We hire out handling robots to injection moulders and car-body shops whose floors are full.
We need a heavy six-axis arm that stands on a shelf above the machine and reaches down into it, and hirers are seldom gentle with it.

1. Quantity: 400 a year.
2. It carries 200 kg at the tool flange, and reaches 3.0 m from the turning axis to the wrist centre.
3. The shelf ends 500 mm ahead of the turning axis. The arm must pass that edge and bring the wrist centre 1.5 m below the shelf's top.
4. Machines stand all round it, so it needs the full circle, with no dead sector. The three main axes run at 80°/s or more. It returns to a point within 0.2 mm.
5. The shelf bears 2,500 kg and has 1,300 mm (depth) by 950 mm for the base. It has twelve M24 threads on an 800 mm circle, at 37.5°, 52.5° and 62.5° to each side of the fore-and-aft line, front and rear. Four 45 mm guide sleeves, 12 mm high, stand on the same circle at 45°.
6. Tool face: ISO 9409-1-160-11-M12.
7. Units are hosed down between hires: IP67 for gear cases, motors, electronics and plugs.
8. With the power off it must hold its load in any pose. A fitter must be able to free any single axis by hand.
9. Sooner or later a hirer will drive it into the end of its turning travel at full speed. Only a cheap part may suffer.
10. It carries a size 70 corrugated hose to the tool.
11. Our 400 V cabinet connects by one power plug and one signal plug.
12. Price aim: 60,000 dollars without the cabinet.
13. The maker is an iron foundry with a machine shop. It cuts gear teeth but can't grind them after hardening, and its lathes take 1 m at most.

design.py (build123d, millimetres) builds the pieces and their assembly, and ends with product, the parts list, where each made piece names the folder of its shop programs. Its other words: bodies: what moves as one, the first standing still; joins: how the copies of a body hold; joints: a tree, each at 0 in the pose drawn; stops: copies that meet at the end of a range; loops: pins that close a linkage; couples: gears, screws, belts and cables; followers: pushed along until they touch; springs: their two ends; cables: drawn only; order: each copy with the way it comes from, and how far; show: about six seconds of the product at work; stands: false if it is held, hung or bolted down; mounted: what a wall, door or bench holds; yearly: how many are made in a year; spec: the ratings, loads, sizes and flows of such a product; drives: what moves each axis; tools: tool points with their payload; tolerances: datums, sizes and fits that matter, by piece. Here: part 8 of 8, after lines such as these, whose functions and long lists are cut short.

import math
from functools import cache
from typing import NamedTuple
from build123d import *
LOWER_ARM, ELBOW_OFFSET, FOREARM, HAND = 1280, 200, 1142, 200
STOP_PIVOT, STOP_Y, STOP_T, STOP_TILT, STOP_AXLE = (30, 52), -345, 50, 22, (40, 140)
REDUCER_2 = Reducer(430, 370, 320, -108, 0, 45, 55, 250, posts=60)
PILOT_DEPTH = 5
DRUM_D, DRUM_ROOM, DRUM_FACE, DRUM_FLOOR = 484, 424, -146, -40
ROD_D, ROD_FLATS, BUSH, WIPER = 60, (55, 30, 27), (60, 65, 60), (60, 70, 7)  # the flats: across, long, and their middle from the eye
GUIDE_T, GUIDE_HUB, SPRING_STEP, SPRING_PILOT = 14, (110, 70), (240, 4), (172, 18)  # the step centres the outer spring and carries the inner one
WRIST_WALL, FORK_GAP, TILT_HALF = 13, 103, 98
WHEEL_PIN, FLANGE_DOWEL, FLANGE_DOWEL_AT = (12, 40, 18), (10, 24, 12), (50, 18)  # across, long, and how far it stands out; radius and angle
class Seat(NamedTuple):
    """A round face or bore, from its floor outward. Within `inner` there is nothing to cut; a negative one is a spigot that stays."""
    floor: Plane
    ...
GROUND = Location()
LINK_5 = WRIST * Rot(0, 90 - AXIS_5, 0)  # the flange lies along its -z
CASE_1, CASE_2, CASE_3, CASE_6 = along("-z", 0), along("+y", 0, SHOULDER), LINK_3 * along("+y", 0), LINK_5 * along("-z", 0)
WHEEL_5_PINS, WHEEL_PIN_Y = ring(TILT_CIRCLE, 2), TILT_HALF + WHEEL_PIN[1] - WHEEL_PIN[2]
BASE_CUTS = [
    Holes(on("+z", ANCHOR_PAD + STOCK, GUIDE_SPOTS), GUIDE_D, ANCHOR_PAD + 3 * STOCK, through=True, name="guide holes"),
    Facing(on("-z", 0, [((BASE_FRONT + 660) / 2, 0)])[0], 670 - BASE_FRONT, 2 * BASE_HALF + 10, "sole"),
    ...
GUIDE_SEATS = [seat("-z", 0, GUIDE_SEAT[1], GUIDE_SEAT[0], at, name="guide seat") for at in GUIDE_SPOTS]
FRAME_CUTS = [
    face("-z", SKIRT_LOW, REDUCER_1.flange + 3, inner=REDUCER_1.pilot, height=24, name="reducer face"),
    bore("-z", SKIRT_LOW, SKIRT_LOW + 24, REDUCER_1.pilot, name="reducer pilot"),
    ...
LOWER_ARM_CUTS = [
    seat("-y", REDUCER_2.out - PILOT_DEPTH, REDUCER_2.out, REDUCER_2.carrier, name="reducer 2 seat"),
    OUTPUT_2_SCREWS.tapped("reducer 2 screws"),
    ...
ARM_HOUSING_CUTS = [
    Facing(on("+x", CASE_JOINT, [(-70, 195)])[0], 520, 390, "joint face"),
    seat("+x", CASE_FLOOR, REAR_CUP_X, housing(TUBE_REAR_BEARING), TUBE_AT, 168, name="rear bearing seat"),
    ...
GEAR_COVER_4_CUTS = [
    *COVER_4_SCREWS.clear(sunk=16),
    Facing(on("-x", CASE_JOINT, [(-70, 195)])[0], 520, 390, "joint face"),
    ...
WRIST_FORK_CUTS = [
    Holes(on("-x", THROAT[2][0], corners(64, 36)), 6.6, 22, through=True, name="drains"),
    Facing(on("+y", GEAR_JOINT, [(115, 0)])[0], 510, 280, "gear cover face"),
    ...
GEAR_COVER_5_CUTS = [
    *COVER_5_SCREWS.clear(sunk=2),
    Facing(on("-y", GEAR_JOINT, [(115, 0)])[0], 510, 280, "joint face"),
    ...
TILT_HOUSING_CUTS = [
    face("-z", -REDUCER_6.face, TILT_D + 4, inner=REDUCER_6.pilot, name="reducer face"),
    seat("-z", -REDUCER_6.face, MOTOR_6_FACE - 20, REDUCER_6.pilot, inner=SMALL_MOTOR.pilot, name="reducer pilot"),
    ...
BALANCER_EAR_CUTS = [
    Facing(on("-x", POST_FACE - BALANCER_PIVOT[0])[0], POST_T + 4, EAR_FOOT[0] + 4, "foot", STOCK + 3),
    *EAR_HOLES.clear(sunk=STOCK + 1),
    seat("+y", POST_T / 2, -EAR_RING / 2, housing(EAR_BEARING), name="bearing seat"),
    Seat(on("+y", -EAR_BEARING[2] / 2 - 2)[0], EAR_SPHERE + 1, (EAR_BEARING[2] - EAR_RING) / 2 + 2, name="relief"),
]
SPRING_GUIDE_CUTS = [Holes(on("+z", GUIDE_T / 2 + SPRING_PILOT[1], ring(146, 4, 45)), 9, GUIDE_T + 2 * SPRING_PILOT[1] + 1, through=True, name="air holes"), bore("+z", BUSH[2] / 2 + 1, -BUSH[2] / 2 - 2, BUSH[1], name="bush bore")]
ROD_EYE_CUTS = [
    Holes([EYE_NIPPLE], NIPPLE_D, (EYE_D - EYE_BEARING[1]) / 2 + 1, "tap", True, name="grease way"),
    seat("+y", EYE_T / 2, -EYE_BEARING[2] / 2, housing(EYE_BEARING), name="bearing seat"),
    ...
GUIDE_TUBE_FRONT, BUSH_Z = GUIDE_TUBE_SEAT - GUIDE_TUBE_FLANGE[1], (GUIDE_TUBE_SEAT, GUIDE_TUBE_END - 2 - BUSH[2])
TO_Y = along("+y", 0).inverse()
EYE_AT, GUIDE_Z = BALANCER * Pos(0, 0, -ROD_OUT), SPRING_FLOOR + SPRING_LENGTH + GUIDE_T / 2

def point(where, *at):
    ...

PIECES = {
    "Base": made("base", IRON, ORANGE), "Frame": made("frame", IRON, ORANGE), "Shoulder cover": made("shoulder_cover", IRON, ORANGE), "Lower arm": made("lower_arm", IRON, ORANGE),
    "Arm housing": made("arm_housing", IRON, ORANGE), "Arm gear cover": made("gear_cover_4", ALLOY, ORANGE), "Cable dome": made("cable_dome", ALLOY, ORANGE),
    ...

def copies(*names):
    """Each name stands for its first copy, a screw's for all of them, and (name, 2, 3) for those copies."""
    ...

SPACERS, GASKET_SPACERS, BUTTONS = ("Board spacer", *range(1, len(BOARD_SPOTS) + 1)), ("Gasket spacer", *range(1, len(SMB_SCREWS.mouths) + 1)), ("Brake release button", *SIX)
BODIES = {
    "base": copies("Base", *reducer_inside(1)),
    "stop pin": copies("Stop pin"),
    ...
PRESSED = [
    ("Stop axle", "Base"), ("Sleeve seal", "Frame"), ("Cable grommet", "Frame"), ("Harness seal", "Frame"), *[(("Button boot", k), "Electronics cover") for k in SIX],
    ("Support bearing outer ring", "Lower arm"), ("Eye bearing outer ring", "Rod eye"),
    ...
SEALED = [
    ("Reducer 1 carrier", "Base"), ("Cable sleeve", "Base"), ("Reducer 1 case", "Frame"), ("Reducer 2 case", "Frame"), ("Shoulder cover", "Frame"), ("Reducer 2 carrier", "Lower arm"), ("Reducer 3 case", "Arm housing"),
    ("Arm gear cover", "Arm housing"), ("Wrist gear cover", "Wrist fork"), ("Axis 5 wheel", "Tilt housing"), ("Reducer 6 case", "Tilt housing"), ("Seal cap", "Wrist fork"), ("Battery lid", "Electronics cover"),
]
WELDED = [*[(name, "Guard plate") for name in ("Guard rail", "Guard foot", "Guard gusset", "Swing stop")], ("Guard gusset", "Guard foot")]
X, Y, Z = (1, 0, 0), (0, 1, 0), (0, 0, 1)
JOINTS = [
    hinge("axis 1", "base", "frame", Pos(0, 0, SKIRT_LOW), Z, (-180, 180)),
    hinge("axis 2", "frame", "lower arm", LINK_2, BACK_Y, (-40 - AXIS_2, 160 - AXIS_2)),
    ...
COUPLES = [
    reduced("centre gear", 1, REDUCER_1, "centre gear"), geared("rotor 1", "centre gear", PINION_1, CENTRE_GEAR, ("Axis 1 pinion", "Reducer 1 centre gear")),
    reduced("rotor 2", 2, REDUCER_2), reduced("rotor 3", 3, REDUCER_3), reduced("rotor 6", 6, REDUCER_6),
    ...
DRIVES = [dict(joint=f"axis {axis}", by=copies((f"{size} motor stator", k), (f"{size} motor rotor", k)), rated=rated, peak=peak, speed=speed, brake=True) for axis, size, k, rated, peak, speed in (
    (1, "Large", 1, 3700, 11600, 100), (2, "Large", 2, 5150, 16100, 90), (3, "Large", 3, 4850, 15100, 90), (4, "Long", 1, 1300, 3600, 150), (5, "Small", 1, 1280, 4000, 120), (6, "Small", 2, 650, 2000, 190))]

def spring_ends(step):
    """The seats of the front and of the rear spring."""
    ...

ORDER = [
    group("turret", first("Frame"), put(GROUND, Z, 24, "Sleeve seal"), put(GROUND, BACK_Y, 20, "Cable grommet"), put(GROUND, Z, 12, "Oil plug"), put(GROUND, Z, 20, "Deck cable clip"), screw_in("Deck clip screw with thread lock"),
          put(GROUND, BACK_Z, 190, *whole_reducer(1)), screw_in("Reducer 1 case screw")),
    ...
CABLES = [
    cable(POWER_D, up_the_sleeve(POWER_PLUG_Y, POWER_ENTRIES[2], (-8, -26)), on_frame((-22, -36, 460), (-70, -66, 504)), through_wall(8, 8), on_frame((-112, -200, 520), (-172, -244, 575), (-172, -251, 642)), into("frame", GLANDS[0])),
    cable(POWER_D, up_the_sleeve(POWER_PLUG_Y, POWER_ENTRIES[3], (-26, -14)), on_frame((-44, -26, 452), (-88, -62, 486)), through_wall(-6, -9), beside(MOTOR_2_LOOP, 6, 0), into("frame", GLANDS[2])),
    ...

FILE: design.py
def seats(cuts, positions={}, datum=None):
    """The bands of a casting's bores. A bearing's seat is drawn at the middle of P7, and its band lies about that size.
    The bores whose names end in one of the positions lie within that zone. The datum is a seat and the face that goes with it."""
    def band(cut):
        zones = [zone for ending, zone in positions.items() if cut.name.endswith(ending)]
        return {"at": point(cut.floor.location, 0, 0, cut.height / 2), "d": cut.d, "size": ("JS" if "bearing" in cut.name else "H") + ("7" if cut.d <= 100 else "8"), **({"position": zones[0]} if zones else {})}

    return {"general": "ISO 2768-mK", **({"datums": datum} if datum else {}), "features": [band(cut) for cut in cuts if isinstance(cut, Seat) and cut.fit and cut.inner >= 0]}


def pin_holes(where, level):
    return [{"at": point(where, x, level, z), "d": WHEEL_PIN[0], "size": "H9", "position": 0.1} for x, z in WHEEL_5_PINS]


# Axis 2: the seats of reducer 2 are the datums of frame and lower arm, and the support's two bores, finished with a boring head, lie within COAXIAL of them.
# That is 0.1 in all, on the diameter; the shaft's pilot, its journal and the C4 bearing, when it is pressed in, leave 0.12 at least
COAXIAL = 0.05
FRAME_DATUM = [point(CASE_2, REDUCER_2.pilot / 2 + 5, 0, REDUCER_2.face), point(CASE_2, REDUCER_2.pilot / 2, 0, DRUM_FLOOR / 2)]
ARM_DATUM = [[REDUCER_2.carrier / 2 - 8, REDUCER_2.out, 0], [0, REDUCER_2.out - PILOT_DEPTH / 2, REDUCER_2.carrier / 2]]
TILT_BANDS = seats(TILT_HOUSING_CUTS)
TOLERANCES = {
    "Base": seats(BASE_CUTS + GUIDE_SEATS), "Rod eye": seats(ROD_EYE_CUTS), "Balancer ear": seats(BALANCER_EAR_CUTS),
    "Frame": seats(FRAME_CUTS, {"reducer pilot": 0.14, "motor 1 pilot": 0.14, "support shaft bore": COAXIAL}, FRAME_DATUM), "Lower arm": seats(LOWER_ARM_CUTS, {"support bearing seat": COAXIAL}, ARM_DATUM),
    "Arm housing": seats(ARM_HOUSING_CUTS, dict.fromkeys(("bearing seat", "motor pilot"), 0.08)), "Arm gear cover": seats(GEAR_COVER_4_CUTS, {"bearing seat": 0.04}),
    "Wrist fork": seats(WRIST_FORK_CUTS, {"tilt bearing seat": 0.08, "shaft bearing seat": 0.06, "motor pilot": 0.06}), "Wrist gear cover": seats(GEAR_COVER_5_CUTS, {"bearing seat": 0.04}),
    "Tilt housing": {**TILT_BANDS, "features": TILT_BANDS["features"] + pin_holes(GROUND, TILT_HALF - 8)}, "Axis 5 wheel": {"general": "ISO 2768-mK", "features": pin_holes(TO_Y, TILT_HALF + 8)},
    "Guide tube": {"general": "ISO 2768-mK", "features": [{"at": [0, 0, z + BUSH[2] / 2], "d": BUSH[1], "size": "H7"} for z in BUSH_Z]}, "Spring guide": seats(SPRING_GUIDE_CUTS),
    "together": [["Arm housing", "Arm gear cover"], ["Wrist fork", "Wrist gear cover"]],
}

product = {
    "name": "Shelf-mounted industrial robot arm",
    "yearly": 400,
    "pieces": PIECES,
    "bodies": BODIES,
    "joins": [*[[*copies(*pair), "press"] for pair in PRESSED], *[[*copies(*pair), "glue"] for pair in SEALED], *[[*copies(*pair), "weld"] for pair in WELDED],
              *[[button, "Brake release board-1", "solder"] for button in copies(BUTTONS)], [*copies("Motor 6 coupling", "Coupling clip"), "clamp"]],
    "joints": JOINTS,
    "loops": [dict(between=["balancer rod", "lower arm"], at=point(EYE_AT, 0, 0, 0), axis=list(Y))],
    "couples": COUPLES,
    "followers": [dict(joint="stop pin", between=copies("Stop pin", "Frame"), pushed=True)],
    "stops": [*[dict(joint="stop pin", at=end, between=copies("Stop pin", "Base")) for end in (0, 2 * STOP_TILT)], dict(joint="swing arm", at=0, between=copies("Swing arm", ("Damper", 3)))],
    "springs": [{"copy": f"{name}-{k}", "from": ends[0], "to": ends[1]} for name, step in (("Outer spring", 0), ("Inner spring", SPRING_STEP[1])) for k, ends in enumerate(spring_ends(step), 1)],
    "drives": DRIVES,
    "tools": [dict(on="Tool flange-1", at=point(LINK_5, 0, 0, -HAND), payload_kg=200)],
    "cables": CABLES,
    "order": ORDER,
    "tolerances": TOLERANCES,
    "show": [
        {"move": {"axis 2": 82, "axis 3": -48, "axis 5": -34}, "seconds": 1.5},
        {"move": {"axis 2": 88, "axis 3": -38, "axis 5": -50, "axis 6": 90}, "seconds": 0.7},
        {"move": {"axis 1": 95, "axis 2": 40, "axis 3": -70, "axis 4": 180, "axis 5": -125, "axis 6": -120}, "seconds": 1.8},
        {"move": {"axis 1": 0, "axis 2": 0, "axis 3": 0, "axis 4": 0, "axis 5": 0, "axis 6": 0}, "seconds": 1.8},
    ],
    "stands": False,
    "mounted": ["Base-1"],
    # The watts are the mean of a usual cycle. IP67 holds for gear cases, motors, the boards' room, and the connectors with their rear shells. The connection box and the cable ways hold only sheathed cables; they are open and drain
    "spec": {"grams": 2255000, "mates": [["Tool flange-1", "PCD 160"], ["Base-1", "PCD 800"]], "volts": 400, "watts": 2700, "ip": 67},
}
